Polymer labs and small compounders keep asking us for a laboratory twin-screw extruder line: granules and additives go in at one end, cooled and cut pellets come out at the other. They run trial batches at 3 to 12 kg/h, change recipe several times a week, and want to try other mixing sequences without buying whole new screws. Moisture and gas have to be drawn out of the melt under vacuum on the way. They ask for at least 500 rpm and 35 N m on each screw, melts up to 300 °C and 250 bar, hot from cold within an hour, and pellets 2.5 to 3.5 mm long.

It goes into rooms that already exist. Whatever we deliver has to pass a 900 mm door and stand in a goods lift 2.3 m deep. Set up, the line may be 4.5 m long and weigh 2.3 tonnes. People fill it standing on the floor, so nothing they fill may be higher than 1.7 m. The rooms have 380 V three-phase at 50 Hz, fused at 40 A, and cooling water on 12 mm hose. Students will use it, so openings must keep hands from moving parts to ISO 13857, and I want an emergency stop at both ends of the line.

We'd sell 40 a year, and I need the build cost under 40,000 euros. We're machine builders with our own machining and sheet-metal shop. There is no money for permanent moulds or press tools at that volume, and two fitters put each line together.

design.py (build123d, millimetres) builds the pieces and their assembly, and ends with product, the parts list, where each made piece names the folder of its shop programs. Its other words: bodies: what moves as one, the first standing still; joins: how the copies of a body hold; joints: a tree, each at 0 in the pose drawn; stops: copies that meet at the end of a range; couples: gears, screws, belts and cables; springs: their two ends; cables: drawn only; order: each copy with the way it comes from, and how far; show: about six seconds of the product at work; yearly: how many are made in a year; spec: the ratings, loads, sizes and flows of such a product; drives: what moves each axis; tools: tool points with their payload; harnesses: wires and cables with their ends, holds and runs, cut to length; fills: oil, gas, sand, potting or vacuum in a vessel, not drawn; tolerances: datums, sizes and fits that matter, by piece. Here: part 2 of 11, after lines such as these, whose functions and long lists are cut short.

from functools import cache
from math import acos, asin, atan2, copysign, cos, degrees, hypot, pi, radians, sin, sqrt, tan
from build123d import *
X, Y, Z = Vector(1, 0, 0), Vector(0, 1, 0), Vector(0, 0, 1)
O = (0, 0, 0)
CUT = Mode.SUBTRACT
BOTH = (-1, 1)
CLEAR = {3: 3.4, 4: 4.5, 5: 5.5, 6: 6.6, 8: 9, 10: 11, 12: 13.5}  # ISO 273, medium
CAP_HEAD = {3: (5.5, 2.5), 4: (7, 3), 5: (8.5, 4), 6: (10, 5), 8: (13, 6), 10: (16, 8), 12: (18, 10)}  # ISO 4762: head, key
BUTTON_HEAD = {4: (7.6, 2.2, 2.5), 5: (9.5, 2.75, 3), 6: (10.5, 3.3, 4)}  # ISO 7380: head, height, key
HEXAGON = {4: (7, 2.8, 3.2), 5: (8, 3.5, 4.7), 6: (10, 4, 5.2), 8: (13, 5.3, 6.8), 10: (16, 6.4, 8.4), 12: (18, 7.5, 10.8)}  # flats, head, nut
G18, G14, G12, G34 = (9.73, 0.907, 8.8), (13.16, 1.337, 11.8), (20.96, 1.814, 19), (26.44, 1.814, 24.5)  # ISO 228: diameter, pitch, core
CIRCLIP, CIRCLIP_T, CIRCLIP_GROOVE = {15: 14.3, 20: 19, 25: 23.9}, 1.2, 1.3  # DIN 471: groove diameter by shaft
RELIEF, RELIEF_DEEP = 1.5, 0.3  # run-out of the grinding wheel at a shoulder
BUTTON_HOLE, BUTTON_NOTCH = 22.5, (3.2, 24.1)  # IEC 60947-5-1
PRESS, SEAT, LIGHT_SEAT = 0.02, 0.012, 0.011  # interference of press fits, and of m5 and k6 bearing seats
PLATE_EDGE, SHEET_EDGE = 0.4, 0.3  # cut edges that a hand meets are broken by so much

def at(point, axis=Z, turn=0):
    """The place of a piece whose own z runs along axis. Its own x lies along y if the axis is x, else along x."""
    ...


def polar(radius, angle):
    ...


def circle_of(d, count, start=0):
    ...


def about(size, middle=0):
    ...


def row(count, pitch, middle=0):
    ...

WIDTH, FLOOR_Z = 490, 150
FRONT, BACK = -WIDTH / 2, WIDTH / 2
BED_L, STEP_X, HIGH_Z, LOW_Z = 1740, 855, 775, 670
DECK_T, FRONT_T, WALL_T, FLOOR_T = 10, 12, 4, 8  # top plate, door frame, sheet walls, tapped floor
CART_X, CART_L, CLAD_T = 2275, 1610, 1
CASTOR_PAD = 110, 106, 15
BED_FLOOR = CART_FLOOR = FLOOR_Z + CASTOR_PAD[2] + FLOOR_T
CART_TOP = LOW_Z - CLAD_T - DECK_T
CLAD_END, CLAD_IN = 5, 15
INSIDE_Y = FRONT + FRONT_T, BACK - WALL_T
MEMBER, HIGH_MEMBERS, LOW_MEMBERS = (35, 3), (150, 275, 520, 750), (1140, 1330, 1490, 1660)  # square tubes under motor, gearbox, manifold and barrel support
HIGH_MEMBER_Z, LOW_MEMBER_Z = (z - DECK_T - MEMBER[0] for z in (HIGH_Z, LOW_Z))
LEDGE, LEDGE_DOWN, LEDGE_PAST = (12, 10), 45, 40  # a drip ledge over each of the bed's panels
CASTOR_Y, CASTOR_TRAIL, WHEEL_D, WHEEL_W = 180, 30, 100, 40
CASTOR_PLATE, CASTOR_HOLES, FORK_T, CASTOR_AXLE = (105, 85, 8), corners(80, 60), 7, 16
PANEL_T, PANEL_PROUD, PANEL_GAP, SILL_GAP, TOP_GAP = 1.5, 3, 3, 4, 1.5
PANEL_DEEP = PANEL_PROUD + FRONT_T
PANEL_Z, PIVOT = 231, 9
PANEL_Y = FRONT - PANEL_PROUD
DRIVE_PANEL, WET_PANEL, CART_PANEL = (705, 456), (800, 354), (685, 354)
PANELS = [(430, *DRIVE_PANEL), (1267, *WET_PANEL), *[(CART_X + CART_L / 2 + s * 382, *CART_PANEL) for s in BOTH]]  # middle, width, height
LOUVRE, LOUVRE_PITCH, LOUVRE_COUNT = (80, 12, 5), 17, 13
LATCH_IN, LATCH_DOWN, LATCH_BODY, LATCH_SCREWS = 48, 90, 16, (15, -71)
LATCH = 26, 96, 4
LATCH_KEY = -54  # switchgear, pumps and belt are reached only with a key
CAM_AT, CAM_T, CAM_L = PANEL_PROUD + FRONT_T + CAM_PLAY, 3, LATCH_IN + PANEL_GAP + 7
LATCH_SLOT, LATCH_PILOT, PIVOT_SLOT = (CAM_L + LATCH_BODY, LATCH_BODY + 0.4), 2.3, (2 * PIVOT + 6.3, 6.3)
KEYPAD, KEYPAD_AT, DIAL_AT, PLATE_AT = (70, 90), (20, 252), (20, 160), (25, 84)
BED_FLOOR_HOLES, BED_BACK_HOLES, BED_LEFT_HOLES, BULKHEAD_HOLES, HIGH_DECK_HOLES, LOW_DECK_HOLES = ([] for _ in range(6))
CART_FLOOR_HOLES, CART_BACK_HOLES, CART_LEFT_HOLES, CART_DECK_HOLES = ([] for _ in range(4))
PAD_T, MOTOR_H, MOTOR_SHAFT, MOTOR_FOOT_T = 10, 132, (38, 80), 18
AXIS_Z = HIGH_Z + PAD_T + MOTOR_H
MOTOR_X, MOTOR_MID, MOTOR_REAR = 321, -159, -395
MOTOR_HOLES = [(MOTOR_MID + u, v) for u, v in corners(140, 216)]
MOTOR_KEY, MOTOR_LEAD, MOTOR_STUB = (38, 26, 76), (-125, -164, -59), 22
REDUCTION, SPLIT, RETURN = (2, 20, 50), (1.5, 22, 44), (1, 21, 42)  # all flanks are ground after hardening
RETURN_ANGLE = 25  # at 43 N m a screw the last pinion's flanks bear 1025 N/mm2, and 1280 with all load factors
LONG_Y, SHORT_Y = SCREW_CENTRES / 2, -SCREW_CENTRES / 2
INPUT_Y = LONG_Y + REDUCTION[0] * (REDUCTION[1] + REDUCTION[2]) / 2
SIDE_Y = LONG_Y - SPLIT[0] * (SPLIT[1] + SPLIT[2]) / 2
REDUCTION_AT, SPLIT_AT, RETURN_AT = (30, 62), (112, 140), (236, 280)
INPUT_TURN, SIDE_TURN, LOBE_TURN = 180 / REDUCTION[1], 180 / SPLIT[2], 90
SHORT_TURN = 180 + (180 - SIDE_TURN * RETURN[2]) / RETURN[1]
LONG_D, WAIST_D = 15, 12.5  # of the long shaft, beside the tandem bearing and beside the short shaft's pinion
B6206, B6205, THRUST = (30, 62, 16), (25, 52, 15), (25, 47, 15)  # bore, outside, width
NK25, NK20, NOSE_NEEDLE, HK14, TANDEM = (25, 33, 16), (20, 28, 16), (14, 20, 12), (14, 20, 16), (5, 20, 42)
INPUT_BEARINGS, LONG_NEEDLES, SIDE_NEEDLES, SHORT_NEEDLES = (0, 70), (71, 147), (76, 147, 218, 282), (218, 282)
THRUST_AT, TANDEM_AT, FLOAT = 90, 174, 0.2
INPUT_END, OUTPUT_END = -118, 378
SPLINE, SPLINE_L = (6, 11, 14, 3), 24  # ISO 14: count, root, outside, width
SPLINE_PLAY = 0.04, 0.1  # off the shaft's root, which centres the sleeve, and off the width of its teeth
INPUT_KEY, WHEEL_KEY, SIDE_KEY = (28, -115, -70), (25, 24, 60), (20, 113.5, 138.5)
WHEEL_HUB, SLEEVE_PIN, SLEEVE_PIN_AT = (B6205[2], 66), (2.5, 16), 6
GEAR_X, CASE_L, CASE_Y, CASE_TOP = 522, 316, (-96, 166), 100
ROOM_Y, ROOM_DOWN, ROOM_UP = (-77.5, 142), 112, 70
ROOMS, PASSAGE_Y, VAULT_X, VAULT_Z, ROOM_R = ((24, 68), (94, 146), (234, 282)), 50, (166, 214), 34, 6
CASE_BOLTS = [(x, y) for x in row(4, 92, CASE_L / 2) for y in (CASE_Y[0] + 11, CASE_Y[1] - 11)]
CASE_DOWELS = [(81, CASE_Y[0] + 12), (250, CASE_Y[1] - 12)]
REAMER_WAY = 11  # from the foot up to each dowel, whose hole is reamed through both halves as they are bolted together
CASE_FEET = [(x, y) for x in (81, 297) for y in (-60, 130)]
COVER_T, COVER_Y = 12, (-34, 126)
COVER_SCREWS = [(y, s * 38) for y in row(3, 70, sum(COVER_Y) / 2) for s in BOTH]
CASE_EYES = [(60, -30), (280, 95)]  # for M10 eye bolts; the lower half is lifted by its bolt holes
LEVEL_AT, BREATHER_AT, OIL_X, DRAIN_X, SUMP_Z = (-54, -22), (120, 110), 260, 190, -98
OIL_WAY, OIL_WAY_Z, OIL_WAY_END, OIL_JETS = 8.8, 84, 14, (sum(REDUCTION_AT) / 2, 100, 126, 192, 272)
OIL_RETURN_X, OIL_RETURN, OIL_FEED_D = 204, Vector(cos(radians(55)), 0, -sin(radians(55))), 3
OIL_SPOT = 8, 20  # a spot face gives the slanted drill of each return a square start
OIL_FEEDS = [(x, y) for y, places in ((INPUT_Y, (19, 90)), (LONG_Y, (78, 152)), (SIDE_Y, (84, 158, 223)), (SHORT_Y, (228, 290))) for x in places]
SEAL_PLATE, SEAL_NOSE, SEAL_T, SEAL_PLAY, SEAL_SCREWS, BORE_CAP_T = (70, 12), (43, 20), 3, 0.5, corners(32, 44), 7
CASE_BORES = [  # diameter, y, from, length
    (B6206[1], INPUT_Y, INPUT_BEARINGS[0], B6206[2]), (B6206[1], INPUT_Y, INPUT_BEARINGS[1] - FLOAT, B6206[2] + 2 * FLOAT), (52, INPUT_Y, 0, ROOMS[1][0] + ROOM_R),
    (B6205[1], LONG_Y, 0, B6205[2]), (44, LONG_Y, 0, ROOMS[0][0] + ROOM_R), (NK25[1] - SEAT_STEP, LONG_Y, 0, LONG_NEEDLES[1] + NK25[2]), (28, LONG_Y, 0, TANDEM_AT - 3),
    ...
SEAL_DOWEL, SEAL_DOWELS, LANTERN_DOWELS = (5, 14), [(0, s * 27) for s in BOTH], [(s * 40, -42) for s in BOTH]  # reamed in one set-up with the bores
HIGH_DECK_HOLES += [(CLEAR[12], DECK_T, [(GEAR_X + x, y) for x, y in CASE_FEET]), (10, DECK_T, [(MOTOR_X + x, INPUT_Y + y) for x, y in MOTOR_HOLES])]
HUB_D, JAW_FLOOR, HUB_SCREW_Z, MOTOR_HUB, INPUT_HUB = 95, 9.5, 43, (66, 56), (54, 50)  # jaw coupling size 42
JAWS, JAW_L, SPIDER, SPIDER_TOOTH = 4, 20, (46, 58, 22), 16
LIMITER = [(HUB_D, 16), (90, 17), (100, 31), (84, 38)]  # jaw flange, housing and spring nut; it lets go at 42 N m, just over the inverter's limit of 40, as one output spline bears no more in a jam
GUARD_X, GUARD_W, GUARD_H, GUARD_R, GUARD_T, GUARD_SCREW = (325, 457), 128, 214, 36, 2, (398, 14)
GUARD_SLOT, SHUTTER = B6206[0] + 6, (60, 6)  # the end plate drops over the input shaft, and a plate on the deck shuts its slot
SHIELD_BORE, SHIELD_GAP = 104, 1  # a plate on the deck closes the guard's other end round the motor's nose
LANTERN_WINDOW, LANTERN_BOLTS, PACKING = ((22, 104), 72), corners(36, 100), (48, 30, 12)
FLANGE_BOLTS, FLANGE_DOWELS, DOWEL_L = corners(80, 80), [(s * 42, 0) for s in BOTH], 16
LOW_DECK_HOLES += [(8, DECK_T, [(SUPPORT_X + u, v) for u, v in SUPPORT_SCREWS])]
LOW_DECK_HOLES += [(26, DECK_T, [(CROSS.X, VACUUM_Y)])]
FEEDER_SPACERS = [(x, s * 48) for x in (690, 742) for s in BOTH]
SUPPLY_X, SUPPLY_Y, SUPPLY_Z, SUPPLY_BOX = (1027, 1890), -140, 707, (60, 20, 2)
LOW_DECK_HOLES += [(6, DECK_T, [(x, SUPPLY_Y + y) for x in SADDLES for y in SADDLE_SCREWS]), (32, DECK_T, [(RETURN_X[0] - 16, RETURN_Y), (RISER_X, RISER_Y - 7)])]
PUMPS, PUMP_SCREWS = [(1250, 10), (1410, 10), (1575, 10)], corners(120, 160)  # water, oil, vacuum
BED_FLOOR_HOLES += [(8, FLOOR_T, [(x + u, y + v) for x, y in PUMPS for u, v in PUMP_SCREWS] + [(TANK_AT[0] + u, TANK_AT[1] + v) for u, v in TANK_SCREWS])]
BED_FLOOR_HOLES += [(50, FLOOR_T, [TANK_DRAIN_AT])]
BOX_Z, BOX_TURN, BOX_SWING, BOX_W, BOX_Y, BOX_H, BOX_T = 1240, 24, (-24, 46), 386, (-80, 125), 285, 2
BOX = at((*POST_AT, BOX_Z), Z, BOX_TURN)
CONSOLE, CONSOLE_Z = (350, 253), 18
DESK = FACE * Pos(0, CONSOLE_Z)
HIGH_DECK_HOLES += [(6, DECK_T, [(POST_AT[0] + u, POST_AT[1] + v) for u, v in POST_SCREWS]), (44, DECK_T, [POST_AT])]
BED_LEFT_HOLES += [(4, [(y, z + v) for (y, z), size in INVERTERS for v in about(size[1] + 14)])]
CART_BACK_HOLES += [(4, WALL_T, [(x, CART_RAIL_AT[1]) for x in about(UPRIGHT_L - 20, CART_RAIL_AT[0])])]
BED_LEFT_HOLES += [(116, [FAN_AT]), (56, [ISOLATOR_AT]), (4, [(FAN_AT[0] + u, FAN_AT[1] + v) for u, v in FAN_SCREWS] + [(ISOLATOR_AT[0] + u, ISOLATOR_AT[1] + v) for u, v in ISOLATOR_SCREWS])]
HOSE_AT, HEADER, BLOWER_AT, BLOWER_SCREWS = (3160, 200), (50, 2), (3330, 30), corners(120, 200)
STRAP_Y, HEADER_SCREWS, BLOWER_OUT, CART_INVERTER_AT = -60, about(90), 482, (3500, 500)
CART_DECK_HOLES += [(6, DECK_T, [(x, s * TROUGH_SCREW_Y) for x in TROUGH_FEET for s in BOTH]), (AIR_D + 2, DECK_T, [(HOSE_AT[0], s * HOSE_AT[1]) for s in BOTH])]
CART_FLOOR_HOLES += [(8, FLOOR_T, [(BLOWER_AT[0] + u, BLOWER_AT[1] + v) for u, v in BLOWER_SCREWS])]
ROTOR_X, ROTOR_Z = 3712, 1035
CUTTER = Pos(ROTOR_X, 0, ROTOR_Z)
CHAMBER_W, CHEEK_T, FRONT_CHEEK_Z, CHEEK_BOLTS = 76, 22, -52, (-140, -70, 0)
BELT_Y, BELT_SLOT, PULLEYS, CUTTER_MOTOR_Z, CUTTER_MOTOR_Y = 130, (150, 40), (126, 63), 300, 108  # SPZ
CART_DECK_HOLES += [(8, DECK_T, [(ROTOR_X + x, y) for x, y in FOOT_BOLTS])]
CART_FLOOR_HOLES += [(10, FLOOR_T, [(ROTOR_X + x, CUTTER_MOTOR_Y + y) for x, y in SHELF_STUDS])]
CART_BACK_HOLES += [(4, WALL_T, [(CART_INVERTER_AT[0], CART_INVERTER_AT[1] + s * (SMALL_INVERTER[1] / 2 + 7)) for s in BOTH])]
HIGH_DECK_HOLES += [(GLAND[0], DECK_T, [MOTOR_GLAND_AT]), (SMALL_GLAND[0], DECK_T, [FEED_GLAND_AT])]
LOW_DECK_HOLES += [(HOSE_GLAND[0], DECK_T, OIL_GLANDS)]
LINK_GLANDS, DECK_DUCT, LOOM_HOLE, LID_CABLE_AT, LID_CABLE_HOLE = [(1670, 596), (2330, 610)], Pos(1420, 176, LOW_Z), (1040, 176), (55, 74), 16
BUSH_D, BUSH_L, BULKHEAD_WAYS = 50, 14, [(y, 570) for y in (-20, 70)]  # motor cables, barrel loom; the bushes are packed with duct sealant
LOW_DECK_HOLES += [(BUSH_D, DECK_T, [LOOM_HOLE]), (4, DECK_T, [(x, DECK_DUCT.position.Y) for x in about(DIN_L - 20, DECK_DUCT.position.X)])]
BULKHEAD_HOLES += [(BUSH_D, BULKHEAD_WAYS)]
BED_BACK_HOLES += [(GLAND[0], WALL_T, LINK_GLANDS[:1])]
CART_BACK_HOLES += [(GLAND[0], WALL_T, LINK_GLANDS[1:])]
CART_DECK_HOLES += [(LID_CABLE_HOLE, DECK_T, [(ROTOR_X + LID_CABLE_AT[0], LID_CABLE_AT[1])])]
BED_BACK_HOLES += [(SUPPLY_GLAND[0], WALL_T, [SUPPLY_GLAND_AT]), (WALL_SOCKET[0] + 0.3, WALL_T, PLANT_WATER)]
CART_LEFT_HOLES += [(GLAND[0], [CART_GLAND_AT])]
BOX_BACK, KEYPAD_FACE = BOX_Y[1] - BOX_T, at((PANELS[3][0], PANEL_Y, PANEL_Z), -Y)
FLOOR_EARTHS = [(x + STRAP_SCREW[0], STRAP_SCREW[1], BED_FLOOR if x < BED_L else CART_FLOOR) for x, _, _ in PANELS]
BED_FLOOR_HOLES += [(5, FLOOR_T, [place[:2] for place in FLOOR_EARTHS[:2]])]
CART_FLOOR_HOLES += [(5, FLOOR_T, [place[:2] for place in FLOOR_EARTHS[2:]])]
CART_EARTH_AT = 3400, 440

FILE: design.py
CART_EARTH = at((CART_EARTH_AT[0], BACK - WALL_T, CART_EARTH_AT[1]), -Y)
EARTH_SCREWS = [CART_EARTH, *map(Pos, FLOOR_EARTHS)]
CART_BACK_HOLES += [(5, WALL_T, [CART_EARTH_AT])]
TIES = {  # the bundle runs along each mount's own x
    "post": at((HIGH_MEMBERS[2], -80, HIGH_MEMBER_Z), -Z, 150), "barrel": at((950, 110, LOW_Z - DECK_T), -Z, -20),
    **{f"pump {k}": at((x, BULKHEAD_WAYS[0][0], LOW_MEMBER_Z), -Z) for k, x in enumerate(LOW_MEMBERS[:len(PUMPS)], 1)},
    "feed motor": at((HIGH_MEMBERS[2], -190, HIGH_MEMBER_Z), -Z, 180),
    **{f"link {k}": at((x, 100, CART_TOP), -Z) for k, x in enumerate((2500, 2800), 1)},
    "lid switch": at((3620, LID_CABLE_AT[1], CART_TOP), -Z, 180), "sill": at((3500, -110, CART_FLOOR), Z, -90),
    "cheek": CUTTER * at((LID_CABLE_AT[0], CHAMBER_W / 2 + CHEEK_T, 0), Y, 90),
    "keypad": KEYPAD_FACE * at((-90, 70, -PANEL_T), -Z),
    "box back": BOX * at((-10, BOX_BACK, 90), -Y, 180), "box side": BOX * at((BOX_T - BOX_W / 2, 45, 80), X, 180), "console": DESK * at((-158, 88, -PANEL_T), -Z, -90),
    "manifold": at((SUPPLY_X[1] - 40, SUPPLY_Y + 15, SUPPLY_Z + SUPPLY_BOX[1]), Z, 180)}

# Stays: a polyester cord between two welded eyes secures each panel, and the console, when it is let down
STAY_EYE, STAY_HOLE, STAY_D, STAY_SPARE = (40, 16, 3), 7, 4, 30  # the cord has so much for its bends when the door lies on the sill
STAY_X, CONSOLE_STAY_X, STAY_DOWN, STAY_IN = -120, 166, 25, 70
STAYS = {f"panel {k}": (at((x + STAY_X, PANEL_Y + PANEL_T, PANEL_Z + h - STAY_DOWN), Y, 90), at((x + STAY_X, FRONT + STAY_IN, z), -Z, 90))
         for k, ((x, _, h), z) in enumerate(zip(PANELS, (HIGH_Z - DECK_T, LOW_MEMBER_Z, CART_TOP, CART_TOP)), 1)}
STAYS["console"] = DESK * at((CONSOLE_STAY_X, CONSOLE[1] - STAY_DOWN, -PANEL_T), -Z, 90), BOX * at((CONSOLE_STAY_X, BOX_Y[0] + STAY_IN, BOX_H - BOX_T), -Z, 90)


# Features: each works on the part that is being built

def across(x):
    """Sketch plane (y, z) at x; it extrudes toward +x."""
    return Plane.YZ.offset(x)


def side(y):
    """Sketch plane (x, z) at y; it extrudes toward -y."""
    return Plane.XZ.offset(-y)


def level(z):
    return Plane.XY.offset(z)


def prism(points, plane, amount, mode=Mode.ADD, r=0):
    """Extrudes an outline. A corner's third number, or else r, is its radius."""
    with BuildSketch(plane) as sketch:
        flat = [p[:2] for p in points]
        area = sum(a[0] * b[1] - a[1] * b[0] for a, b in zip(flat, flat[1:] + flat[:1]))
        Polygon(*(flat if area > 0 else flat[::-1]), align=None)
        for p in points:
            if radius := (p[2] if len(p) > 2 else r):
                fillet(sketch.vertices().sort_by_distance((p[0], p[1], 0))[0], radius)
    extrude(sketch.sketch, amount, dir=plane.z_dir, mode=mode)


def block(x, y, z, mode=Mode.ADD, r=0, along=Z):
    """A block between three pairs of limits, its edges along one axis rounded by r."""
    (u, v, w), plane, way = ((y, z, x), across, 1) if along == X else ((x, z, y), side, -1) if along == Y else ((x, y, z), level, 1)
    with BuildSketch(plane(min(w) if way > 0 else max(w))) as sketch:
        with Locations((sum(u) / 2, sum(v) / 2)):
            size = abs(u[1] - u[0]), abs(v[1] - v[0])
            RectangleRounded(*size, r) if r else Rectangle(*size)
    extrude(sketch.sketch, abs(w[1] - w[0]), mode=mode)


def rods(d, starts, axis, length, mode=Mode.ADD):
    with Locations(*[at(p, axis) for p in starts]):
        Cylinder(d / 2, length, align=(Align.CENTER, Align.CENTER, Align.MIN), mode=mode)


def rod(d, start, axis, length):
    rods(d, [start], axis, length)


def holes(d, mouths, axis, depth):
    rods(d, mouths, axis, depth, CUT)


def hole(d, mouth, axis, depth):
    rods(d, [mouth], axis, depth, CUT)


def port(size, mouth, axis, depth, through):
    """A pipe thread of that depth, whose core drill goes on through."""
    hole(size[0], mouth, axis, depth)
    hole(size[2], mouth, axis, through)


def hexagon(flats, start, axis, length, mode=Mode.ADD):
    with BuildSketch(Plane(at(start, axis))) as sketch:
        RegularPolygon(flats / 2, 6, major_radius=False)
    extrude(sketch.sketch, length, mode=mode)


def oblong(length, width, start, axis, depth, mode=CUT, turn=0):
    with BuildSketch(Plane(at(start, axis, turn))) as sketch:
        SlotOverall(length, width)
    extrude(sketch.sketch, depth, mode=mode)


def spun(points, start=O, axis=Z, mode=Mode.ADD):
    """Revolves a half section of (diameter, length along the axis); a third number rounds that corner."""
    frame = Plane(at(start, axis))
    with BuildSketch(Plane(start, frame.x_dir, -frame.y_dir)) as sketch:
        Polygon(*[(p[0] / 2, p[1]) for p in points], align=None)
        for p in points:
            if len(p) > 2:
                fillet(sketch.vertices().sort_by_distance((p[0] / 2, p[1], 0))[0], p[2])
    revolve(sketch.sketch, Axis(start, axis), mode=mode)


def turned(begin, steps, bore=0, edge=0.5, start=O, axis=Z):
    """A stepped round piece from begin through steps of (diameter, end), chamfered at both ends. A third number is the length of a cone that leads to that step."""
    points, z = [], begin
    for d, end, *cone in steps:
        points += [(d, z + sum(cone)), (d, end)]
        z = end
    if edge:
        first, last = steps[0][0], steps[-1][0]
        points = [(first - 2 * edge, begin), (first, begin + edge), *points[1:-1], (last, z - edge), (last - 2 * edge, z)]
    spun([(bore, begin), *points, (bore, z)], start, axis)


def chamfered_bore(d, z0, z1, edge=0.5):
    spun([(0, z0), (d + 2 * edge, z0), (d, z0 + edge), (d, z1 - edge), (d + 2 * edge, z1), (0, z1)], mode=CUT)


def break_edges(plate, size=PLATE_EDGE):
    """Chamfers a flat plate's outline and door openings on both faces."""
    faces = plate.faces().sort_by(SortBy.AREA)[-2:]
    chamfer([edge for face in faces for wire in face.wires() if wire.length > face.outer_wire().length / 4 for edge in wire.edges()], size)


def break_rim(panel):
    """Chamfers the free edges of a panel's flanges."""
    chamfer([edge for edge in panel.edges().group_by(Axis.Z)[0] if edge.length > PANEL_DEEP], SHEET_EDGE)


def break_sides(section, length):
    """Chamfers the two free edges of a folded section, which are so long."""
    sides = section.faces().filter_by(GeomType.PLANE).filter_by(lambda face: abs(face.bounding_box().size.X - length) < 1).sort_by(SortBy.AREA)[:2]
    chamfer(sides.edges().filter_by(Axis.X), SHEET_EDGE)


def relieved(d):
    return d - 2 * RELIEF_DEEP


def folded(points, t, plane, width, r=None):
    """Bent sheet: points run along one face, and the metal lies to their left. r is the inside radius."""
    r = r or t
    line = [Vector(*p[:2]) for p in points]
    ways = [(b - a).normalized() for a, b in zip(line, line[1:])]
    near, far = [], []
    for k, p in enumerate(line):
        a, b = ways[max(k - 1, 0)], ways[min(k, len(ways) - 1)]
        q = p + Z.cross(a + b) * (t / (1 + a.dot(b)))
        turn, inside = a.cross(b).Z, points[k][2] if len(points[k]) > 2 else r
        radii = (0, 0) if abs(turn) < 1e-9 else (inside + t, inside) if turn > 0 else (inside, inside + t)
        near.append((p.X, p.Y, radii[0]))
        far.append((q.X, q.Y, radii[1]))
    prism(near + far[::-1], plane, width)


def bent(points, d, wall, r):
    """Tube (rod, if wall is 0) along straights that meet at points, with bends of radius r."""
    line = [Vector(p) for p in points]
    edges, last = [], line[0]
    for a, p, b in zip(line, line[1:], line[2:]):
        u, v = (p - a).normalized(), (b - p).normalized()
        lead = r * tan(radians(u.get_angle(v)) / 2)
        edges += [Edge.make_line(last, p - u * lead), Edge.make_tangent_arc(p - u * lead, u, p + v * lead)]
        last = p + v * lead
    with BuildSketch(Plane(at(line[0], line[1] - line[0]))) as section:
        Circle(d / 2)
        if wall:
            Circle(d / 2 - wall, mode=CUT)
    sweep(section.sketch, Wire([*edges, Edge.make_line(last, line[-1])]))


def teeth(module, count, z0, z1, angle=20):
    """An involute spur gear of that pressure angle about z, with a tooth on +x, thinned by 0.04 module."""
    pitch = module * count / 2
    base, tip, root = pitch * cos(radians(angle)), pitch + module, pitch - 1.25 * module
    involute = lambda radius: degrees(tan(acos(base / radius)) - acos(base / radius))
    half = lambda radius: degrees((pi / 2 - 0.04) / count) + involute(pitch) - involute(max(radius, base))
    foot = max(base, root)
    radii = foot, foot + 0.4 * (tip - foot), tip
    edges = []
    for k in range(count):
        spot = lambda radius, way, tooth=k: polar(radius, 360 * tooth / count + way * half(radius))
        edges += [Edge.make_three_point_arc(*[spot(radius, way) for radius in radii]) for way in BOTH]
        edges += [Edge.make_line(spot(tip, -1), spot(tip, 1)), Edge.make_line(spot(root, 1), spot(root, -1, k + 1))]
        if foot > root:
            edges += [Edge.make_line(spot(root, way), spot(foot, way)) for way in BOTH]
    extrude(Pos(Z=z0) * Face(Wire(edges)), z1 - z0, dir=Z)


def key_of(d):
    """DIN 6885 for a shaft: width, height, depth in the shaft, depth in the hub."""
    return next(key for top, key in ((17, (5, 5, 3, 2.3)), (22, (6, 6, 3.5, 2.8)), (30, (8, 7, 4, 3.3)), (38, (10, 8, 5, 3.3))) if d <= top)


def key_seat(d, z0, z1):
    width, _, deep, _ = key_of(d)
    oblong(z1 - z0, width, (d / 2 - deep, 0, (z0 + z1) / 2), X, deep + 1, turn=90)


def keyway(d, z0, z1):
    width, _, _, deep = key_of(d)
    block((0, d / 2 + deep), about(width), (z0, z1), CUT)


# Standard parts

@cache
def make_cap_screw(d, length):
    head, key = CAP_HEAD[d]
    with BuildPart() as part:
        turned(-length, [(d, 0), (head, d)], edge=d / 10)
        hexagon(key, (0, 0, d), -Z, 0.55 * d, CUT)
    return part.part


@cache
def make_button_screw(d, length):
    head, high, key = BUTTON_HEAD[d]
    with BuildPart() as part:
        spun([(0, -length), (d, -length), (d, 0), (head, 0), (head, 0.2 * high), (0.7 * head, high, high), (0, high)])
        hexagon(key, (0, 0, high), -Z, 0.6 * high, CUT)
    return part.part


@cache
def make_tapping_screw(d, length):
    head, high = 1.93 * d, 0.75 * d
    with BuildPart() as part:
        spun([(0, -length), (d / 3, -length), (d, d / 2 - length), (d, 0), (head, 0), (head, high, high / 2), (0, high)])
        for turn in (0, 90):
            oblong(d, d / 4, (0, 0, high), -Z, high / 2, turn=turn)
    return part.part


@cache
def make_bolt(d, length):
    with BuildPart() as part:
        hexagon(HEXAGON[d][0], O, Z, HEXAGON[d][1])
        rod(d, O, -Z, length)
    return part.part


@cache
def make_set_screw(d, length):
    with BuildPart() as part:
        turned(-length, [(d, 0)], edge=0.6)
        hexagon(d / 2, O, -Z, 0.4 * min(length, d), CUT)
    return part.part


@cache
def make_stud(d, length):
    with BuildPart() as part:
        turned(-length, [(d, 0)], edge=0.6)
    return part.part


@cache
def make_nut(d, flats=None, high=None):
    with BuildPart() as part:
        hexagon(flats or HEXAGON[d][0], O, Z, high or HEXAGON[d][2])
        hole(d, O, Z, high or HEXAGON[d][2])
    return part.part


@cache
def make_ring(bore, d, high):
    """Washers, spacers, seals, springs and the rings of bearings."""
    with BuildPart() as part:
        turned(0, [(d, high)], bore, edge=0)
    return part.part


def make_pipe(d, wall, length):
    return make_ring(d - 2 * wall, d, length)


@cache
def make_pin(d, length):
    with BuildPart() as part:
        turned(0, [(d, length)], edge=0.6)
    return part.part


@cache
def make_key(d, z0, z1):
    """DIN 6885 A, as it lies in a shaft of diameter d along z."""
    width, high, deep, _ = key_of(d)
    with BuildPart() as part:
        oblong(z1 - z0, width, (d / 2 - deep, 0, (z0 + z1) / 2), X, high, Mode.ADD, 90)
    return part.part


@cache
def make_circlip(shaft):
    """DIN 471, as it lies in its groove."""
    d = CIRCLIP[shaft]
    with BuildPart() as part:
        rod(d + 4, (-0.6, 0, 0), Z, CIRCLIP_T)
        block((d / 2 - 2, d / 2 + 4), about(10), (0, CIRCLIP_T), r=1.5)
        hole(d, O, Z, CIRCLIP_T)
        block((0, d), about(1.5), (0, CIRCLIP_T), CUT)
        holes(2, [(d / 2 + 1.8, s * 2.8, 0) for s in BOTH], Z, CIRCLIP_T)
    return part.part


def inner_ring(bore, d, width):
    return make_ring(bore, bore + 0.32 * (d - bore), width)


def outer_ring(bore, d, width):
    return make_ring(bore + 0.32 * (d - bore) + 0.1, d, width)


# Cabinets

def panel_openings(panels, x0):
    for x, w, h in panels:
        block(about(w + 2 * PANEL_GAP, x - x0), (0, FRONT_T), (PANEL_Z - SILL_GAP - FLOOR_Z, PANEL_Z + h + TOP_GAP - FLOOR_Z), CUT)
        for s in BOTH:
            hole(5, (x - x0 + s * (w / 2 + PANEL_GAP), PIVOT - PANEL_PROUD, PANEL_Z + PIVOT - FLOOR_Z), X * s, 13)


def stepped_wall(t):
    high, low = HIGH_Z - DECK_T - FLOOR_Z, LOW_Z - DECK_T - FLOOR_Z
    prism([(0, 0), (BED_L, 0), (BED_L, low), (STEP_X, low), (STEP_X, high), (0, high)], side(t), t)


def pierce(pattern, z, axis, x0=0):
    """Rows of (diameter, depth, places) in a level plate that begins at x0."""
    for d, depth, places in pattern:
        holes(d, [(x - x0, y, z) for x, y in places], axis, depth)


def castor_holes(castors):
    return [(x + u, y + v) for x, y in castors for u, v in CASTOR_HOLES]


@cache
def make_bed_floor():
    with BuildPart() as part:
        block((WALL_T, BED_L - WALL_T), INSIDE_Y, (0, FLOOR_T))
        pierce(BED_FLOOR_HOLES, FLOOR_T, -Z)
    return part.part


@cache
def make_bed_front():
    with BuildPart() as part:
        stepped_wall(FRONT_T)
        panel_openings(PANELS[:2], 0)
        break_edges(part)
    return part.part


@cache
def make_bed_back():
    with BuildPart() as part:
        stepped_wall(WALL_T)
        for d, depth, places in BED_BACK_HOLES:
            holes(d, [(x, 0, z - FLOOR_Z) for x, z in places], Y, depth)
        break_edges(part)
    return part.part


def cross_wall(high, pattern, z0):
    block((0, WALL_T), INSIDE_Y, (0, high))
    for d, places in pattern:
        holes(d, [(0, y, z - z0) for y, z in places], X, WALL_T)


@cache
def make_bed_left_end():
    with BuildPart() as part:
        cross_wall(HIGH_Z - DECK_T - FLOOR_Z, BED_LEFT_HOLES, FLOOR_Z)
        break_edges(part)
    return part.part


@cache
def make_bed_right_end():
    with BuildPart() as part:
        cross_wall(LOW_Z - DECK_T - FLOOR_Z, [], FLOOR_Z)
        break_edges(part)
    return part.part


@cache
def make_bed_bulkhead():
    with BuildPart() as part:
        cross_wall(HIGH_Z - DECK_T - BED_FLOOR, BULKHEAD_HOLES, BED_FLOOR)
    return part.part


@cache
def make_high_deck():
    with BuildPart() as part:
        block((0, STEP_X), (FRONT, BACK), (-DECK_T, 0))
        pierce(HIGH_DECK_HOLES, 0, -Z)
        break_edges(part)
    return part.part


@cache
def make_low_deck():
    with BuildPart() as part:
        block((0, BED_L - STEP_X), (FRONT, BACK), (-DECK_T, 0))
        pierce(LOW_DECK_HOLES, 0, -Z, STEP_X)
        break_edges(part)
    return part.part


@cache
def make_cart_floor():
    with BuildPart() as part:
        block((WALL_T, CART_L - WALL_T), INSIDE_Y, (0, FLOOR_T))
        pierce(CART_FLOOR_HOLES, FLOOR_T, -Z, CART_X)
    return part.part


@cache
def make_cart_front():
    with BuildPart() as part:
        block((0, CART_L), (0, FRONT_T), (0, CART_TOP - FLOOR_Z))
        panel_openings(PANELS[2:], CART_X)
        break_edges(part)
    return part.part


@cache
def make_cart_back():
    with BuildPart() as part:
        block((0, CART_L), (0, WALL_T), (0, CART_TOP - FLOOR_Z))
        for d, depth, places in CART_BACK_HOLES:
            holes(d, [(x - CART_X, 0, z - FLOOR_Z) for x, z in places], Y, depth)
        break_edges(part)
    return part.part


@cache
def make_cart_left_end():
    with BuildPart() as part:
        cross_wall(CART_TOP - FLOOR_Z, CART_LEFT_HOLES, FLOOR_Z)
        break_edges(part)
    return part.part


@cache
def make_cart_right_end():
    with BuildPart() as part:
        cross_wall(CART_TOP - FLOOR_Z, [], FLOOR_Z)
        break_edges(part)
    return part.part


@cache
def make_cart_bulkhead():
    with BuildPart() as part:
        cross_wall(CART_TOP - CART_FLOOR, [(120, [(s * 100, 420) for s in BOTH])], CART_FLOOR)
    return part.part


@cache
def make_cart_deck():
    with BuildPart() as part:
        block((0, CART_L), (FRONT, BACK), (0, DECK_T))
        pierce(CART_DECK_HOLES, DECK_T, -Z, CART_X)
        pierce([(8, DECK_T, [(HOSE_AT[0] + x, STRAP_Y) for x in HEADER_SCREWS])], 0, Z, CART_X)
        block(about(BELT_SLOT[0], ROTOR_X - CART_X), about(BELT_SLOT[1], BELT_Y), (0, DECK_T), CUT, r=12)
        break_edges(part)
    return part.part


@cache
def make_cart_top_sheet():
    with BuildPart() as part:
        block((CLAD_IN, CART_L - CLAD_END), (FRONT + CLAD_IN, BACK - CLAD_IN), (0, CLAD_T), r=3)
        pierce([(d + 2, CLAD_T, places) for d, _, places in CART_DECK_HOLES], 0, Z, CART_X)
        block(about(BELT_SLOT[0], ROTOR_X - CART_X), about(BELT_SLOT[1], BELT_Y), (0, CLAD_T), CUT, r=12)
        break_edges(part, SHEET_EDGE)
    return part.part


@cache
def make_bar(length, width, high):
    with BuildPart() as part:
        block(about(length), about(width), (0, high))
    return part.part


@cache
def make_cross_member():
    size, wall = MEMBER
    with BuildPart() as part:
        block(about(size), INSIDE_Y, (0, size), r=wall + 2, along=Y)
        block(about(size - 2 * wall), INSIDE_Y, (wall, size - wall), CUT, r=2, along=Y)
        hole(4, (0, INSIDE_Y[1] - size, 0), Z, wall)  # vents the tube as it is welded shut
    return part.part


def make_ledge(panel):
    return make_bar(panel[0] + 2 * LEDGE_PAST, *LEDGE)


@cache
def make_castor_pad():
    length, width, t = CASTOR_PAD
    with BuildPart() as part:
        block(about(length), about(width), (0, t), r=6)
        holes(10, [(u, v, 0) for u, v in CASTOR_HOLES], Z, t)
    return part.part


@cache
def make_castor_plate():
    length, width, t = CASTOR_PLATE
    with BuildPart() as part:
        block(about(length), about(width), (-t, 0), r=10)
        turned(-t - 16, [(30, -t - 14.1), (20, -t - 6), (72, -t)], edge=0)
        holes(CLEAR[10], [(u, v, 0) for u, v in CASTOR_HOLES], -Z, t)
    return part.part


@cache
def make_castor_fork():
    top, axle, cheek = -CASTOR_PLATE[2] - 6, WHEEL_D / 2 - FLOOR_Z, WHEEL_W / 2 + 2 + FORK_T
    with BuildPart() as part:
        turned(top - 8, [(76, top)], bore=20.2, edge=1.5)
        for y in (cheek, FORK_T - cheek):
            prism([(-23, top - 7), (23, top - 7), (CASTOR_TRAIL + 20, axle - 16, 14), (CASTOR_TRAIL - 14, axle - 16, 14)], side(y), FORK_T)
        rod(CASTOR_AXLE, (CASTOR_TRAIL, -cheek, axle), Y, 2 * cheek)
        for s in BOTH:
            hexagon(18, (CASTOR_TRAIL, s * cheek, axle), Y * s, 7)
        block(about(64, CASTOR_TRAIL), (cheek, cheek + 3), about(24, axle), r=3, along=Y)  # the brake's rocking treadle
        for x in about(48, CASTOR_TRAIL):
            block(about(16, x), (cheek, cheek + 14), (axle + 6, axle + 9))
    return part.part


@cache
def make_castor_wheel():
    half = [(CASTOR_AXLE + 0.2, WHEEL_W / 2 + 1.8), (32, WHEEL_W / 2 + 1.8), (38, 10), (68, 10), (74, WHEEL_W / 2), (WHEEL_D, WHEEL_W / 2, 6)]
    with BuildPart() as part:
        spun(half + [(p[0], -p[1], *p[2:]) for p in half[::-1]], (CASTOR_TRAIL, 0, WHEEL_D / 2 - FLOOR_Z), Y)
    return part.part


def tray(w, h, latched=True):
    """A panel with four flanges: its face at z = 0, its lower edge on the x axis. Slots in the side flanges drop over the pivots."""
    inset = 2 * PANEL_T + 0.2
    folded([(w / 2, -PANEL_DEEP), (w / 2, 0), (-w / 2, 0), (-w / 2, -PANEL_DEEP)], PANEL_T, side(h - inset), h - 2 * inset)
    folded([(h, -PANEL_DEEP), (h, 0), (0, 0), (0, -PANEL_DEEP)], PANEL_T, across(PIVOT - w / 2), w - 2 * PIVOT)
    for s in BOTH:
        oblong(*PIVOT_SLOT, (s * w / 2, 0, -PIVOT), X * -s, PANEL_T)
        if latched:
            x, y = s * (w / 2 - LATCH_IN), h - LATCH_DOWN
            oblong(*LATCH_SLOT, (x, y - (LATCH_SLOT[0] - LATCH_SLOT[1]) / 2, 0), -Z, PANEL_T, turn=90)
            holes(LATCH_PILOT, [(x, y + v, 0) for v in LATCH_SCREWS], -Z, PANEL_T)


def button_holes(places):
    """IEC 60947-5-1 holes of 22, notched against turning."""
    with BuildSketch() as sketch:
        with Locations(*places):
            Circle(BUTTON_HOLE / 2)
            Rectangle(BUTTON_NOTCH[0], BUTTON_NOTCH[1] - BUTTON_HOLE / 2, align=(Align.CENTER, Align.MIN))
    extrude(sketch.sketch, -PANEL_T, mode=CUT)


@cache
def make_panel(size, louvres):
    length, width, high = LOUVRE
    places = [(x, y) for x in row(3, louvres[0]) for y in row(LOUVRE_COUNT, LOUVRE_PITCH, louvres[1])]
    with BuildPart() as hood:
        prism([(-width / 2, 0), (width / 2, 0), (-width / 2, high)], across(-length / 2), length)
        prism([(-length / 2, 0), (length / 2, 0), (length / 2 - high, high), (high - length / 2, high)], side(width / 2), width, Mode.INTERSECT)
    with BuildPart() as part:
        tray(*size)
        break_rim(part)
        with Locations(*places):
            add(hood.part)
        with Locations(*[(x, y, -PANEL_T) for x, y in places]):
            add(hood.part, mode=CUT)
    return part.part


def folded_keypad_panel():
    with BuildPart() as part:
        tray(*CART_PANEL)
        block(about(KEYPAD[0] - 7.6, KEYPAD_AT[0]), about(KEYPAD[1] - 7.6, KEYPAD_AT[1]), (-PANEL_T, 0), CUT)
        button_holes([DIAL_AT])
    return part.part


@cache
def make_keypad_panel():
    with BuildPart() as part:
        add(folded_keypad_panel())
        break_rim(part)
    return part.part


@cache
def make_pivot_screw():
    with BuildPart() as part:
        turned(-8, [(5, 0), (6, 5), (10, 9.5)])
        hexagon(3, (0, 0, 9.5), -Z, 3, CUT)
    return part.part


@cache
def make_stay_eye():
    length, high, t = STAY_EYE
    with BuildPart() as part:
        prism([(-length / 2, 0), (length / 2, 0), (length / 4, high, 6), (-length / 4, high, 6)], side(t / 2), t)
        hole(STAY_HOLE, (0, -t / 2, high / 2), Y, t)
    return part.part


@cache
def make_latch_case():
    width, length, t = LATCH
    top = LATCH_SCREWS[0] + 5
    with BuildPart() as part:
        prism([(-width / 2, top, 3), (width / 2, top, 3), (width / 2, top - length, 11), (-width / 2, top - length, 11)], level(0), t)
        rod(LATCH_BODY, O, -Z, CAM_AT - 0.2)
        hole(10.1, (0, 0, t), -Z, CAM_AT + t)
        holes(3.2, [(0, v, 0) for v in LATCH_SCREWS], Z, t)
    return part.part


@cache
def make_latch_handle(hand):
    width, _, t = LATCH
    with BuildPart() as part:
        block(about(width - 8), (LATCH_SCREWS[1] + 5, LATCH_SCREWS[0] - 6), (t + 0.1, t + 5), r=8)
        rod(10, (0, 0, t + 0.1), -Z, CAM_AT + t + 0.1)
        block((-7 * hand, CAM_L * hand), about(14), (-CAM_AT - CAM_T, -CAM_AT), r=6)
        hole(12, (0, LATCH_KEY, t + 5), -Z, 0.5)
        block(about(1.4), about(7, LATCH_KEY), (t + 1, t + 5), CUT)
    return part.part


def snap_body(w, h, deep):
    """The body of a unit that clips into a panel's cut-out, with a barb on each side."""
    block(about(w), about(h), (-deep, 0))
    for s in BOTH:
        prism([(s * w / 2, -PANEL_T), (s * (w / 2 + 0.8), -PANEL_T), (s * w / 2, -PANEL_T - 8)], side(6), 12)


@cache
def make_keypad():
    with BuildPart() as part:
        block(about(KEYPAD[0]), about(KEYPAD[1]), (0, 8), r=4)
        snap_body(KEYPAD[0] - 8, KEYPAD[1] - 8, 16)
        block(about(54), (14, 36), (7, 8), CUT)
        rods(11, [(x, y, 8) for x in row(3, 19) for y in (-6, -28)], Z, 1.5)
    return part.part


@cache
def make_sign(w, h):
    with BuildPart() as part:
        block(about(w), about(h), (0, 0.8), r=1.5)
    return part.part


# Main motor and coupling

@cache
def make_main_motor():
    foot, body = -MOTOR_H, (MOTOR_MID - 125, -32)
    with BuildPart() as frame:
        with BuildSketch(across(body[0])):
            with Locations(*[(0, z) for z in row(11, 17)]):
                Rectangle(300, 5)
            with PolarLocations(135, 9, 50, 90):
                Rectangle(60, 5)
            Circle(120)
        extrude(amount=body[1] - body[0])
        spun([(0, body[0]), (268, body[0]), (290, body[0] + 90), (290, body[1] - 14), (268, body[1]), (0, body[1])], (0, 0, 12), X, Mode.INTERSECT)
    with BuildPart() as part:
        for s in BOTH:
            prism([(s * 135, foot), (s * 135, foot + MOTOR_FOOT_T, 4), (s * 94, foot + MOTOR_FOOT_T), (s * 84, -78), (s * 52, -100), (s * 72, foot)], across(MOTOR_MID - 95), 190)
        holes(12, [(x, y, foot) for x, y in MOTOR_HOLES], Z, MOTOR_FOOT_T)
        spun([(0, MOTOR_REAR), (262, MOTOR_REAR, 30), (262, body[0]), (0, body[0])], axis=X)
        for d in (70, 110, 150, 190):
            spun([(d - 20, MOTOR_REAR), (d, MOTOR_REAR), (d, MOTOR_REAR + 4), (d - 20, MOTOR_REAR + 4)], axis=X, mode=CUT)
        spun([(0, body[1]), (250, body[1]), (250, body[1] + 12, 5), (110, -6), (90, 0), (0, 0)], axis=X)
        hole(MOTOR_SHAFT[0] + 0.2, O, -X, MOTOR_STUB)
        for y, z in circle_of(256, 4, 45):
            rod(24, (body[1] - 14, y, z), X, 24)
            hexagon(13, (body[1] + 10, y, z), X, 5)
        for size, y, r in ((104, (-192, -100), 10), (112, (-196, -190), 12), (102, (-210, -196), 10)):
            block(about(size, MOTOR_MID + 20), y, about(size - 6, 8), r=r, along=Y)
        turned(0, [(24, 20)], edge=3, start=MOTOR_LEAD)
        prism([(-112, 96), (-82, 128), (-70, 90)], across(MOTOR_MID - 35), 90)
        rod(34, (MOTOR_MID + 8, 0, 110), Z, 50)
        with Locations(at((MOTOR_MID + 8, 0, 182), (0.9, 0.4, 0))):
            Torus(20, 5)
        add(frame.part)
        with Locations(*[(x, 1.15 * y, foot + MOTOR_FOOT_T + 28) for x, y in MOTOR_HOLES]):
            Box(30, 62, 56, mode=CUT)
    return part.part


@cache
def make_motor_shaft(d, length, key):
    with BuildPart() as part:
        turned(0.5 - MOTOR_STUB, [(d, length)])
        key_seat(*key)
    return part.part


@cache
def make_motor_pad():
    with BuildPart() as part:
        block(about(200), about(64), (0, PAD_T), r=4)
        holes(10, [(x - MOTOR_MID, 0, 0) for x, y in MOTOR_HOLES[::2]], Z, PAD_T)
    return part.part


@cache
def make_hub(bore, boss, limiter=False):
    """A half of the coupling; z = 0 is the end of its shaft. The gearbox's half holds the torque limiter."""
    half = 90 / JAWS
    apex = Vector(SPIDER_TOOTH / 2 / sin(radians(half)), 0)
    with BuildPart() as part:
        turned(JAW_FLOOR, [*(LIMITER if limiter else [(HUB_D, 30)]), boss], edge=0)
        with BuildSketch(level(JAW_FLOOR)):
            with PolarLocations(0, JAWS, 2 * half * limiter):
                Polygon(apex, *[apex + polar(HUB_D / 2, s * half) for s in BOTH], align=None)
            Circle(HUB_D / 2, mode=Mode.INTERSECT)
            Circle(SPIDER[1] / 2 + 0.5, mode=CUT)
        extrude(amount=JAW_L, dir=-Z)
        chamfered_bore(bore, JAW_FLOOR, boss[1], 1)
        keyway(bore, JAW_FLOOR, boss[1])
        hole(8, (0, 0, HUB_SCREW_Z), X, boss[0] / 2)
    return part.part


@cache
def make_spider():
    bore, d, width = SPIDER
    with BuildPart() as part:
        with BuildSketch():
            Circle(d / 2)
            with PolarLocations(0, JAWS, 90 / JAWS, 180):
                Rectangle(HUB_D - 2, SPIDER_TOOTH)
            Circle(bore / 2, mode=CUT)
        extrude(amount=width)
    return part.part


@cache
def make_coupling_guard():
    w = GUARD_W / 2
    with BuildPart() as part:
        folded([(w, 0), (w, GUARD_H, GUARD_R), (-w, GUARD_H, GUARD_R), (-w, 0)], GUARD_T, across(0), GUARD_X[1] - GUARD_X[0])
        hole(CLEAR[6], (GUARD_SCREW[0] - GUARD_X[0], -w, GUARD_SCREW[1]), Y, GUARD_W)
    return part.part


@cache
def make_guard_end():
    w, r = GUARD_W / 2, GUARD_R + GUARD_T
    with BuildPart() as part:
        prism([(w, 0), (w, GUARD_H, r), (-w, GUARD_H, r), (-w, 0)], across(0), GUARD_T)
        oblong(2 * (AXIS_Z - HIGH_Z) + GUARD_SLOT, GUARD_SLOT, O, X, GUARD_T, turn=90)
    return part.part


@cache
def make_guard_shutter():
    width, t = SHUTTER
    with BuildPart() as part:
        block((0, t), about(width), (0, AXIS_Z - HIGH_Z))
        hole(GUARD_SLOT, (0, 0, AXIS_Z - HIGH_Z), X, t)
    return part.part


@cache
def make_guard_shield():
    w, r = GUARD_W / 2, GUARD_R + GUARD_T
    with BuildPart() as part:
        prism([(w, 0), (w, GUARD_H, r), (-w, GUARD_H, r), (-w, 0)], across(0), SHUTTER[1])
        hole(SHIELD_BORE, (0, 0, AXIS_Z - HIGH_Z), X, SHUTTER[1])
    return part.part


@cache
def make_guard_lug():
    with BuildPart() as part:
        block(about(100), about(10), (0, 30))
        hole(6, (0, -5, GUARD_SCREW[1]), Y, 10)
    return part.part

# Gearbox

def on_shaft(y, x=0, turn=0):
    return at((GEAR_X + x, y, AXIS_Z), X, turn)


@cache
def case_casting(z, room):
    """A half of the gear case from its parting face to z, with its rooms but without a hole."""
    way = 1 if z > 0 else -1
    cavities = [*[(x, ROOM_Y, (-way * ROOM_R, room)) for x in ROOMS], ((ROOMS[1][0], ROOMS[2][1]), (PASSAGE_Y, ROOM_Y[1]), (-way * ROOM_R, room)),
                (VAULT_X, ROOM_Y, (way * VAULT_Z, room))]
    with BuildPart() as part:
        block((0, CASE_L), CASE_Y, (0, z), r=8)
        if z > 0:
            fillet(part.faces().sort_by(Axis.Z)[-1].edges(), 6)
        else:
            block((ROOMS[0][1] - ROOM_R, ROOMS[1][0] + ROOM_R), (-30, 100), (room, room + 54), CUT, r=8, along=X)  # joins the sumps
        for limits in cavities:
            with BuildPart(mode=CUT) as cavity:
                block(*limits)
                fillet(cavity.edges(), ROOM_R)
    return part.part


def oil_feed(x, y):
    """The drilling from a bearing up to the oil way: its start, way and length."""
    way = Vector(0, SHORT_Y - y, OIL_WAY_Z)
    return (x, y, 0), way.normalized(), way.length


def case_half(z, room):
    """The halves are dowelled together on their parting face, z = 0, which is sealed with jointing compound."""
    add(case_casting(z, room))
    for d, y, x, length in CASE_BORES:
        hole(d, (x, y, 0), X, length)
    holes(8, [(x, y, -DOWEL_L / 2 - 2) for x, y in CASE_DOWELS], Z, DOWEL_L + 4)
    holes(6, [(0, y, v) for y, v in COVER_SCREWS if v * z > 0], X, 17)
    holes(5, [(CASE_L, y, v) for y, v in SEAL_SCREWS if v * z > 0], -X, 14)
    holes(10, [(CASE_L, y, v) for y, v in LANTERN_BOLTS if v * z > 0], -X, 24)
    holes(SEAL_DOWEL[0], [(CASE_L, y, v) for y, v in SEAL_DOWELS if v * z > 0], -X, SEAL_DOWEL[1] / 2 + 2)


@cache
def make_lower_case():
    wall = CASE_Y[1] - ROOM_Y[1]
    with BuildPart() as part:
        case_half(-MOTOR_H, -ROOM_DOWN)
        holes(8, [(x, y, 0) for x, y in CASE_BOLTS], -Z, 20)
        holes(12, [(x, y, -MOTOR_H) for x, y in CASE_FEET], Z, 32)
        holes(REAMER_WAY, [(x, y, -MOTOR_H) for x, y in CASE_DOWELS], Z, MOTOR_H - 2 * DOWEL_L)
        holes(8, [(x, y, 0) for x, y in CASE_DOWELS], -Z, 2 * DOWEL_L)
        port(G12, (0, *LEVEL_AT), X, 16, wall)
        holes(8, [(CASE_L, y, z) for y, z in LANTERN_DOWELS], -X, DOWEL_L / 2 + 2)
        for d, depth in (OIL_SPOT, (6, 75)):  # from the tandem bearing and the side shaft back to the sump
            holes(d, [(OIL_RETURN_X, y, 0) for y in (SHORT_Y, SIDE_Y)], OIL_RETURN, depth)
        for x in (OIL_X, DRAIN_X):
            port(G14, (x, CASE_Y[1], SUMP_Z), -Y, 14, wall)
    return part.part


@cache
def make_upper_case():
    """Oil enters at the back, runs along the roof, and reaches all three meshes, the thrust and needle bearings and those of the input shaft."""
    with BuildPart() as part:
        case_half(CASE_TOP, ROOM_UP)
        holes(CLEAR[8], [(x, y, 0) for x, y in CASE_BOLTS], Z, CASE_TOP)
        holes(14, [(x, y, CASE_TOP) for x, y in CASE_BOLTS], -Z, 15)
        holes(6, [(x - GEAR_X, y, CASE_TOP) for x, y in FEEDER_SPACERS], -Z, 16)
        holes(10, [(x, y, CASE_TOP) for x, y in CASE_EYES], -Z, 22)
        port(G14, (*BREATHER_AT, CASE_TOP), -Z, 14, CASE_TOP - ROOM_UP)
        port(G14, (CASE_L, SHORT_Y, OIL_WAY_Z), -X, 14, 20)
        hole(OIL_WAY, (CASE_L, SHORT_Y, OIL_WAY_Z), -X, CASE_L - OIL_WAY_END)
        hole(G14[0], (OIL_X, CASE_Y[1], OIL_WAY_Z), -Y, 16)
        hole(OIL_WAY - 2, (OIL_X, CASE_Y[1], OIL_WAY_Z), -Y, CASE_Y[1] - SHORT_Y)
        holes(OIL_FEED_D, [(x, SHORT_Y, 0) for x in OIL_JETS], Z, OIL_WAY_Z)
        for x, y in OIL_FEEDS:
            hole(OIL_FEED_D, *oil_feed(x, y))
    return part.part


@cache
def make_gearbox_pad():
    with BuildPart() as part:
        block((-3, CASE_L + 3), (CASE_Y[0] - 5, CASE_Y[1] + 5), (0, PAD_T), r=6)
        holes(CLEAR[12], [(x, y, 0) for x, y in CASE_FEET], Z, PAD_T)
        break_edges(part)
    return part.part


@cache
def make_bearing_cover():
    with BuildPart() as part:
        block(COVER_Y, about(94), (-COVER_T, 0), r=10)
        hole(32, (INPUT_Y, 0, 0), -Z, COVER_T)
        hole(42, (INPUT_Y, 0, -COVER_T), Z, 7)
        hole(52, (INPUT_Y, 0, 0), -Z, 2)
        hole(44, (LONG_Y, 0, 0), -Z, 2)
        holes(CLEAR[6], [(u, v, 0) for u, v in COVER_SCREWS], -Z, COVER_T)
    return part.part


@cache
def make_seal_plate():
    """It carries the long shaft's nose bearing and, one behind the other, both lip seals."""
    (d, t), length = SEAL_PLATE, SEAL_NOSE[1]
    with BuildPart() as part:
        turned(0, [(d - 0.5, t), SEAL_NOSE])
        for (bore, seat, _), y, z, deep in ((NOSE_NEEDLE, LONG_Y, 0, NOSE_NEEDLE[2] + SEAL_T), (HK14, SHORT_Y, length - SEAL_T, SEAL_T)):
            hole(bore + SEAL_PLAY, (y, 0, 0), Z, length)
            hole(seat, (y, 0, z), Z, deep)
        holes(CLEAR[5], [(u, v, 0) for u, v in SEAL_SCREWS], Z, t)
        holes(10, [(u, v, t) for u, v in SEAL_SCREWS], -Z, 6)
        holes(SEAL_DOWEL[0], [(u, v, 0) for u, v in SEAL_DOWELS], Z, t)
    return part.part


def spline_section(z, root_play=0, flank_play=0, turn=0):
    count, root, outside, width = SPLINE
    with BuildSketch(level(z)) as sketch:
        for k in range(count // 2):
            Rectangle(2 * outside, width - flank_play, rotation=turn + 360 * k / count)
        Circle(outside / 2 + 0.1, mode=Mode.INTERSECT)
        Circle((root - root_play) / 2)
    return sketch.sketch


def splined(end, way, turn=0):
    """The spline on a shaft's end, with the hole for the sleeve's pin."""
    z = min(end, end - way * SPLINE_L)
    with BuildSketch(level(z)) as blank:
        Circle(SPLINE[2])
    extrude(blank.sketch - spline_section(z, *SPLINE_PLAY, turn), SPLINE_L, dir=Z, mode=CUT)
    hole(SLEEVE_PIN[0], (*polar(SPLINE[2] / 2, turn + 90), end - way * SLEEVE_PIN_AT), polar(1, turn - 90), SPLINE[2])


@cache
def make_input_shaft():
    (rear, front), (d, _, width) = INPUT_BEARINGS, B6206
    with BuildPart() as part:
        turned(INPUT_END, [(INPUT_KEY[0], INPUT_END + INPUT_HUB[1]), (d + SEAT, rear + width - RELIEF, 3), (relieved(d), rear + width), (34.6, front),
                           (relieved(d), front + RELIEF), (d + SEAT, front + width)], edge=1)
        teeth(*REDUCTION[:2], REDUCTION_AT[0] - 2, REDUCTION_AT[1] + 2)
        key_seat(*INPUT_KEY)
    return part.part


@cache
def make_long_shaft():
    d, rear, front = NK25[0], SPLIT_AT[0] - 2, SPLIT_AT[1] + 2
    with BuildPart() as part:
        turned(0, [(d + SEAT, WHEEL_HUB[1]), (CIRCLIP[d], WHEEL_HUB[1] + CIRCLIP_GROOVE), (d + SEAT, rear - RELIEF), (relieved(d), front + RELIEF),
                   (d + SEAT, LONG_NEEDLES[1] + 18), (LONG_D, ROOMS[2][0] - 1, 4), (WAIST_D, ROOMS[2][1] - 1, 2), (NOSE_NEEDLE[0], OUTPUT_END, 2)], edge=1)
        teeth(*SPLIT[:2], rear, front)
        key_seat(*WHEEL_KEY)
        splined(OUTPUT_END, 1)
    return part.part


@cache
def make_side_shaft():
    d, rear, front = NK20[0], ROOMS[2][0] + FLOAT, ROOMS[2][1] - FLOAT
    with BuildPart() as part:
        turned(SIDE_NEEDLES[0] - 1, [(d, SPLIT_AT[0] - CIRCLIP_GROOVE), (CIRCLIP[d], SPLIT_AT[0]), (d, SPLIT_AT[1]), (CIRCLIP[d], SPLIT_AT[1] + CIRCLIP_GROOVE),
                                 (d, rear - RELIEF), (relieved(d), rear), (26, front), (relieved(d), front + RELIEF), (d, SIDE_NEEDLES[-1] + NK20[2] + 1)], edge=1)
        teeth(RETURN[0], RETURN[2], *RETURN_AT, RETURN_ANGLE)
        key_seat(*SIDE_KEY)
    return part.part


@cache
def make_short_shaft():
    d = HK14[0]
    with BuildPart() as part:
        turned(TANDEM_AT + 2, [(TANDEM[0] + SEAT, TANDEM_AT + TANDEM[2] + 0.5), (d, RETURN_AT[0] - RELIEF), (relieved(d), RETURN_AT[1] + RELIEF), (d, OUTPUT_END)], edge=1)
        teeth(*RETURN[:2], *RETURN_AT, RETURN_ANGLE)
        splined(OUTPUT_END, 1, LOBE_TURN - SHORT_TURN)
    return part.part


@cache
def make_reduction_wheel():
    with BuildPart() as part:
        teeth(REDUCTION[0], REDUCTION[2], *REDUCTION_AT)
        turned(WHEEL_HUB[0], [(33.5, WHEEL_HUB[0] + 3), (42, WHEEL_HUB[1])], edge=0)
        chamfered_bore(WHEEL_KEY[0], *WHEEL_HUB)
        keyway(WHEEL_KEY[0], *WHEEL_HUB)
    return part.part


@cache
def make_gear(module, count, bore, z0, z1):
    with BuildPart() as part:
        teeth(module, count, z0, z1)
        chamfered_bore(bore, z0, z1)
        keyway(bore, z0, z1)
    return part.part


def make_thrust_collar():
    return make_ring(THRUST[0] + 0.1, 44, SPLIT_AT[0] - 2 - THRUST_AT - THRUST[2])


def needle(bore, d, width):
    return make_ring(bore + 0.06, d, width)
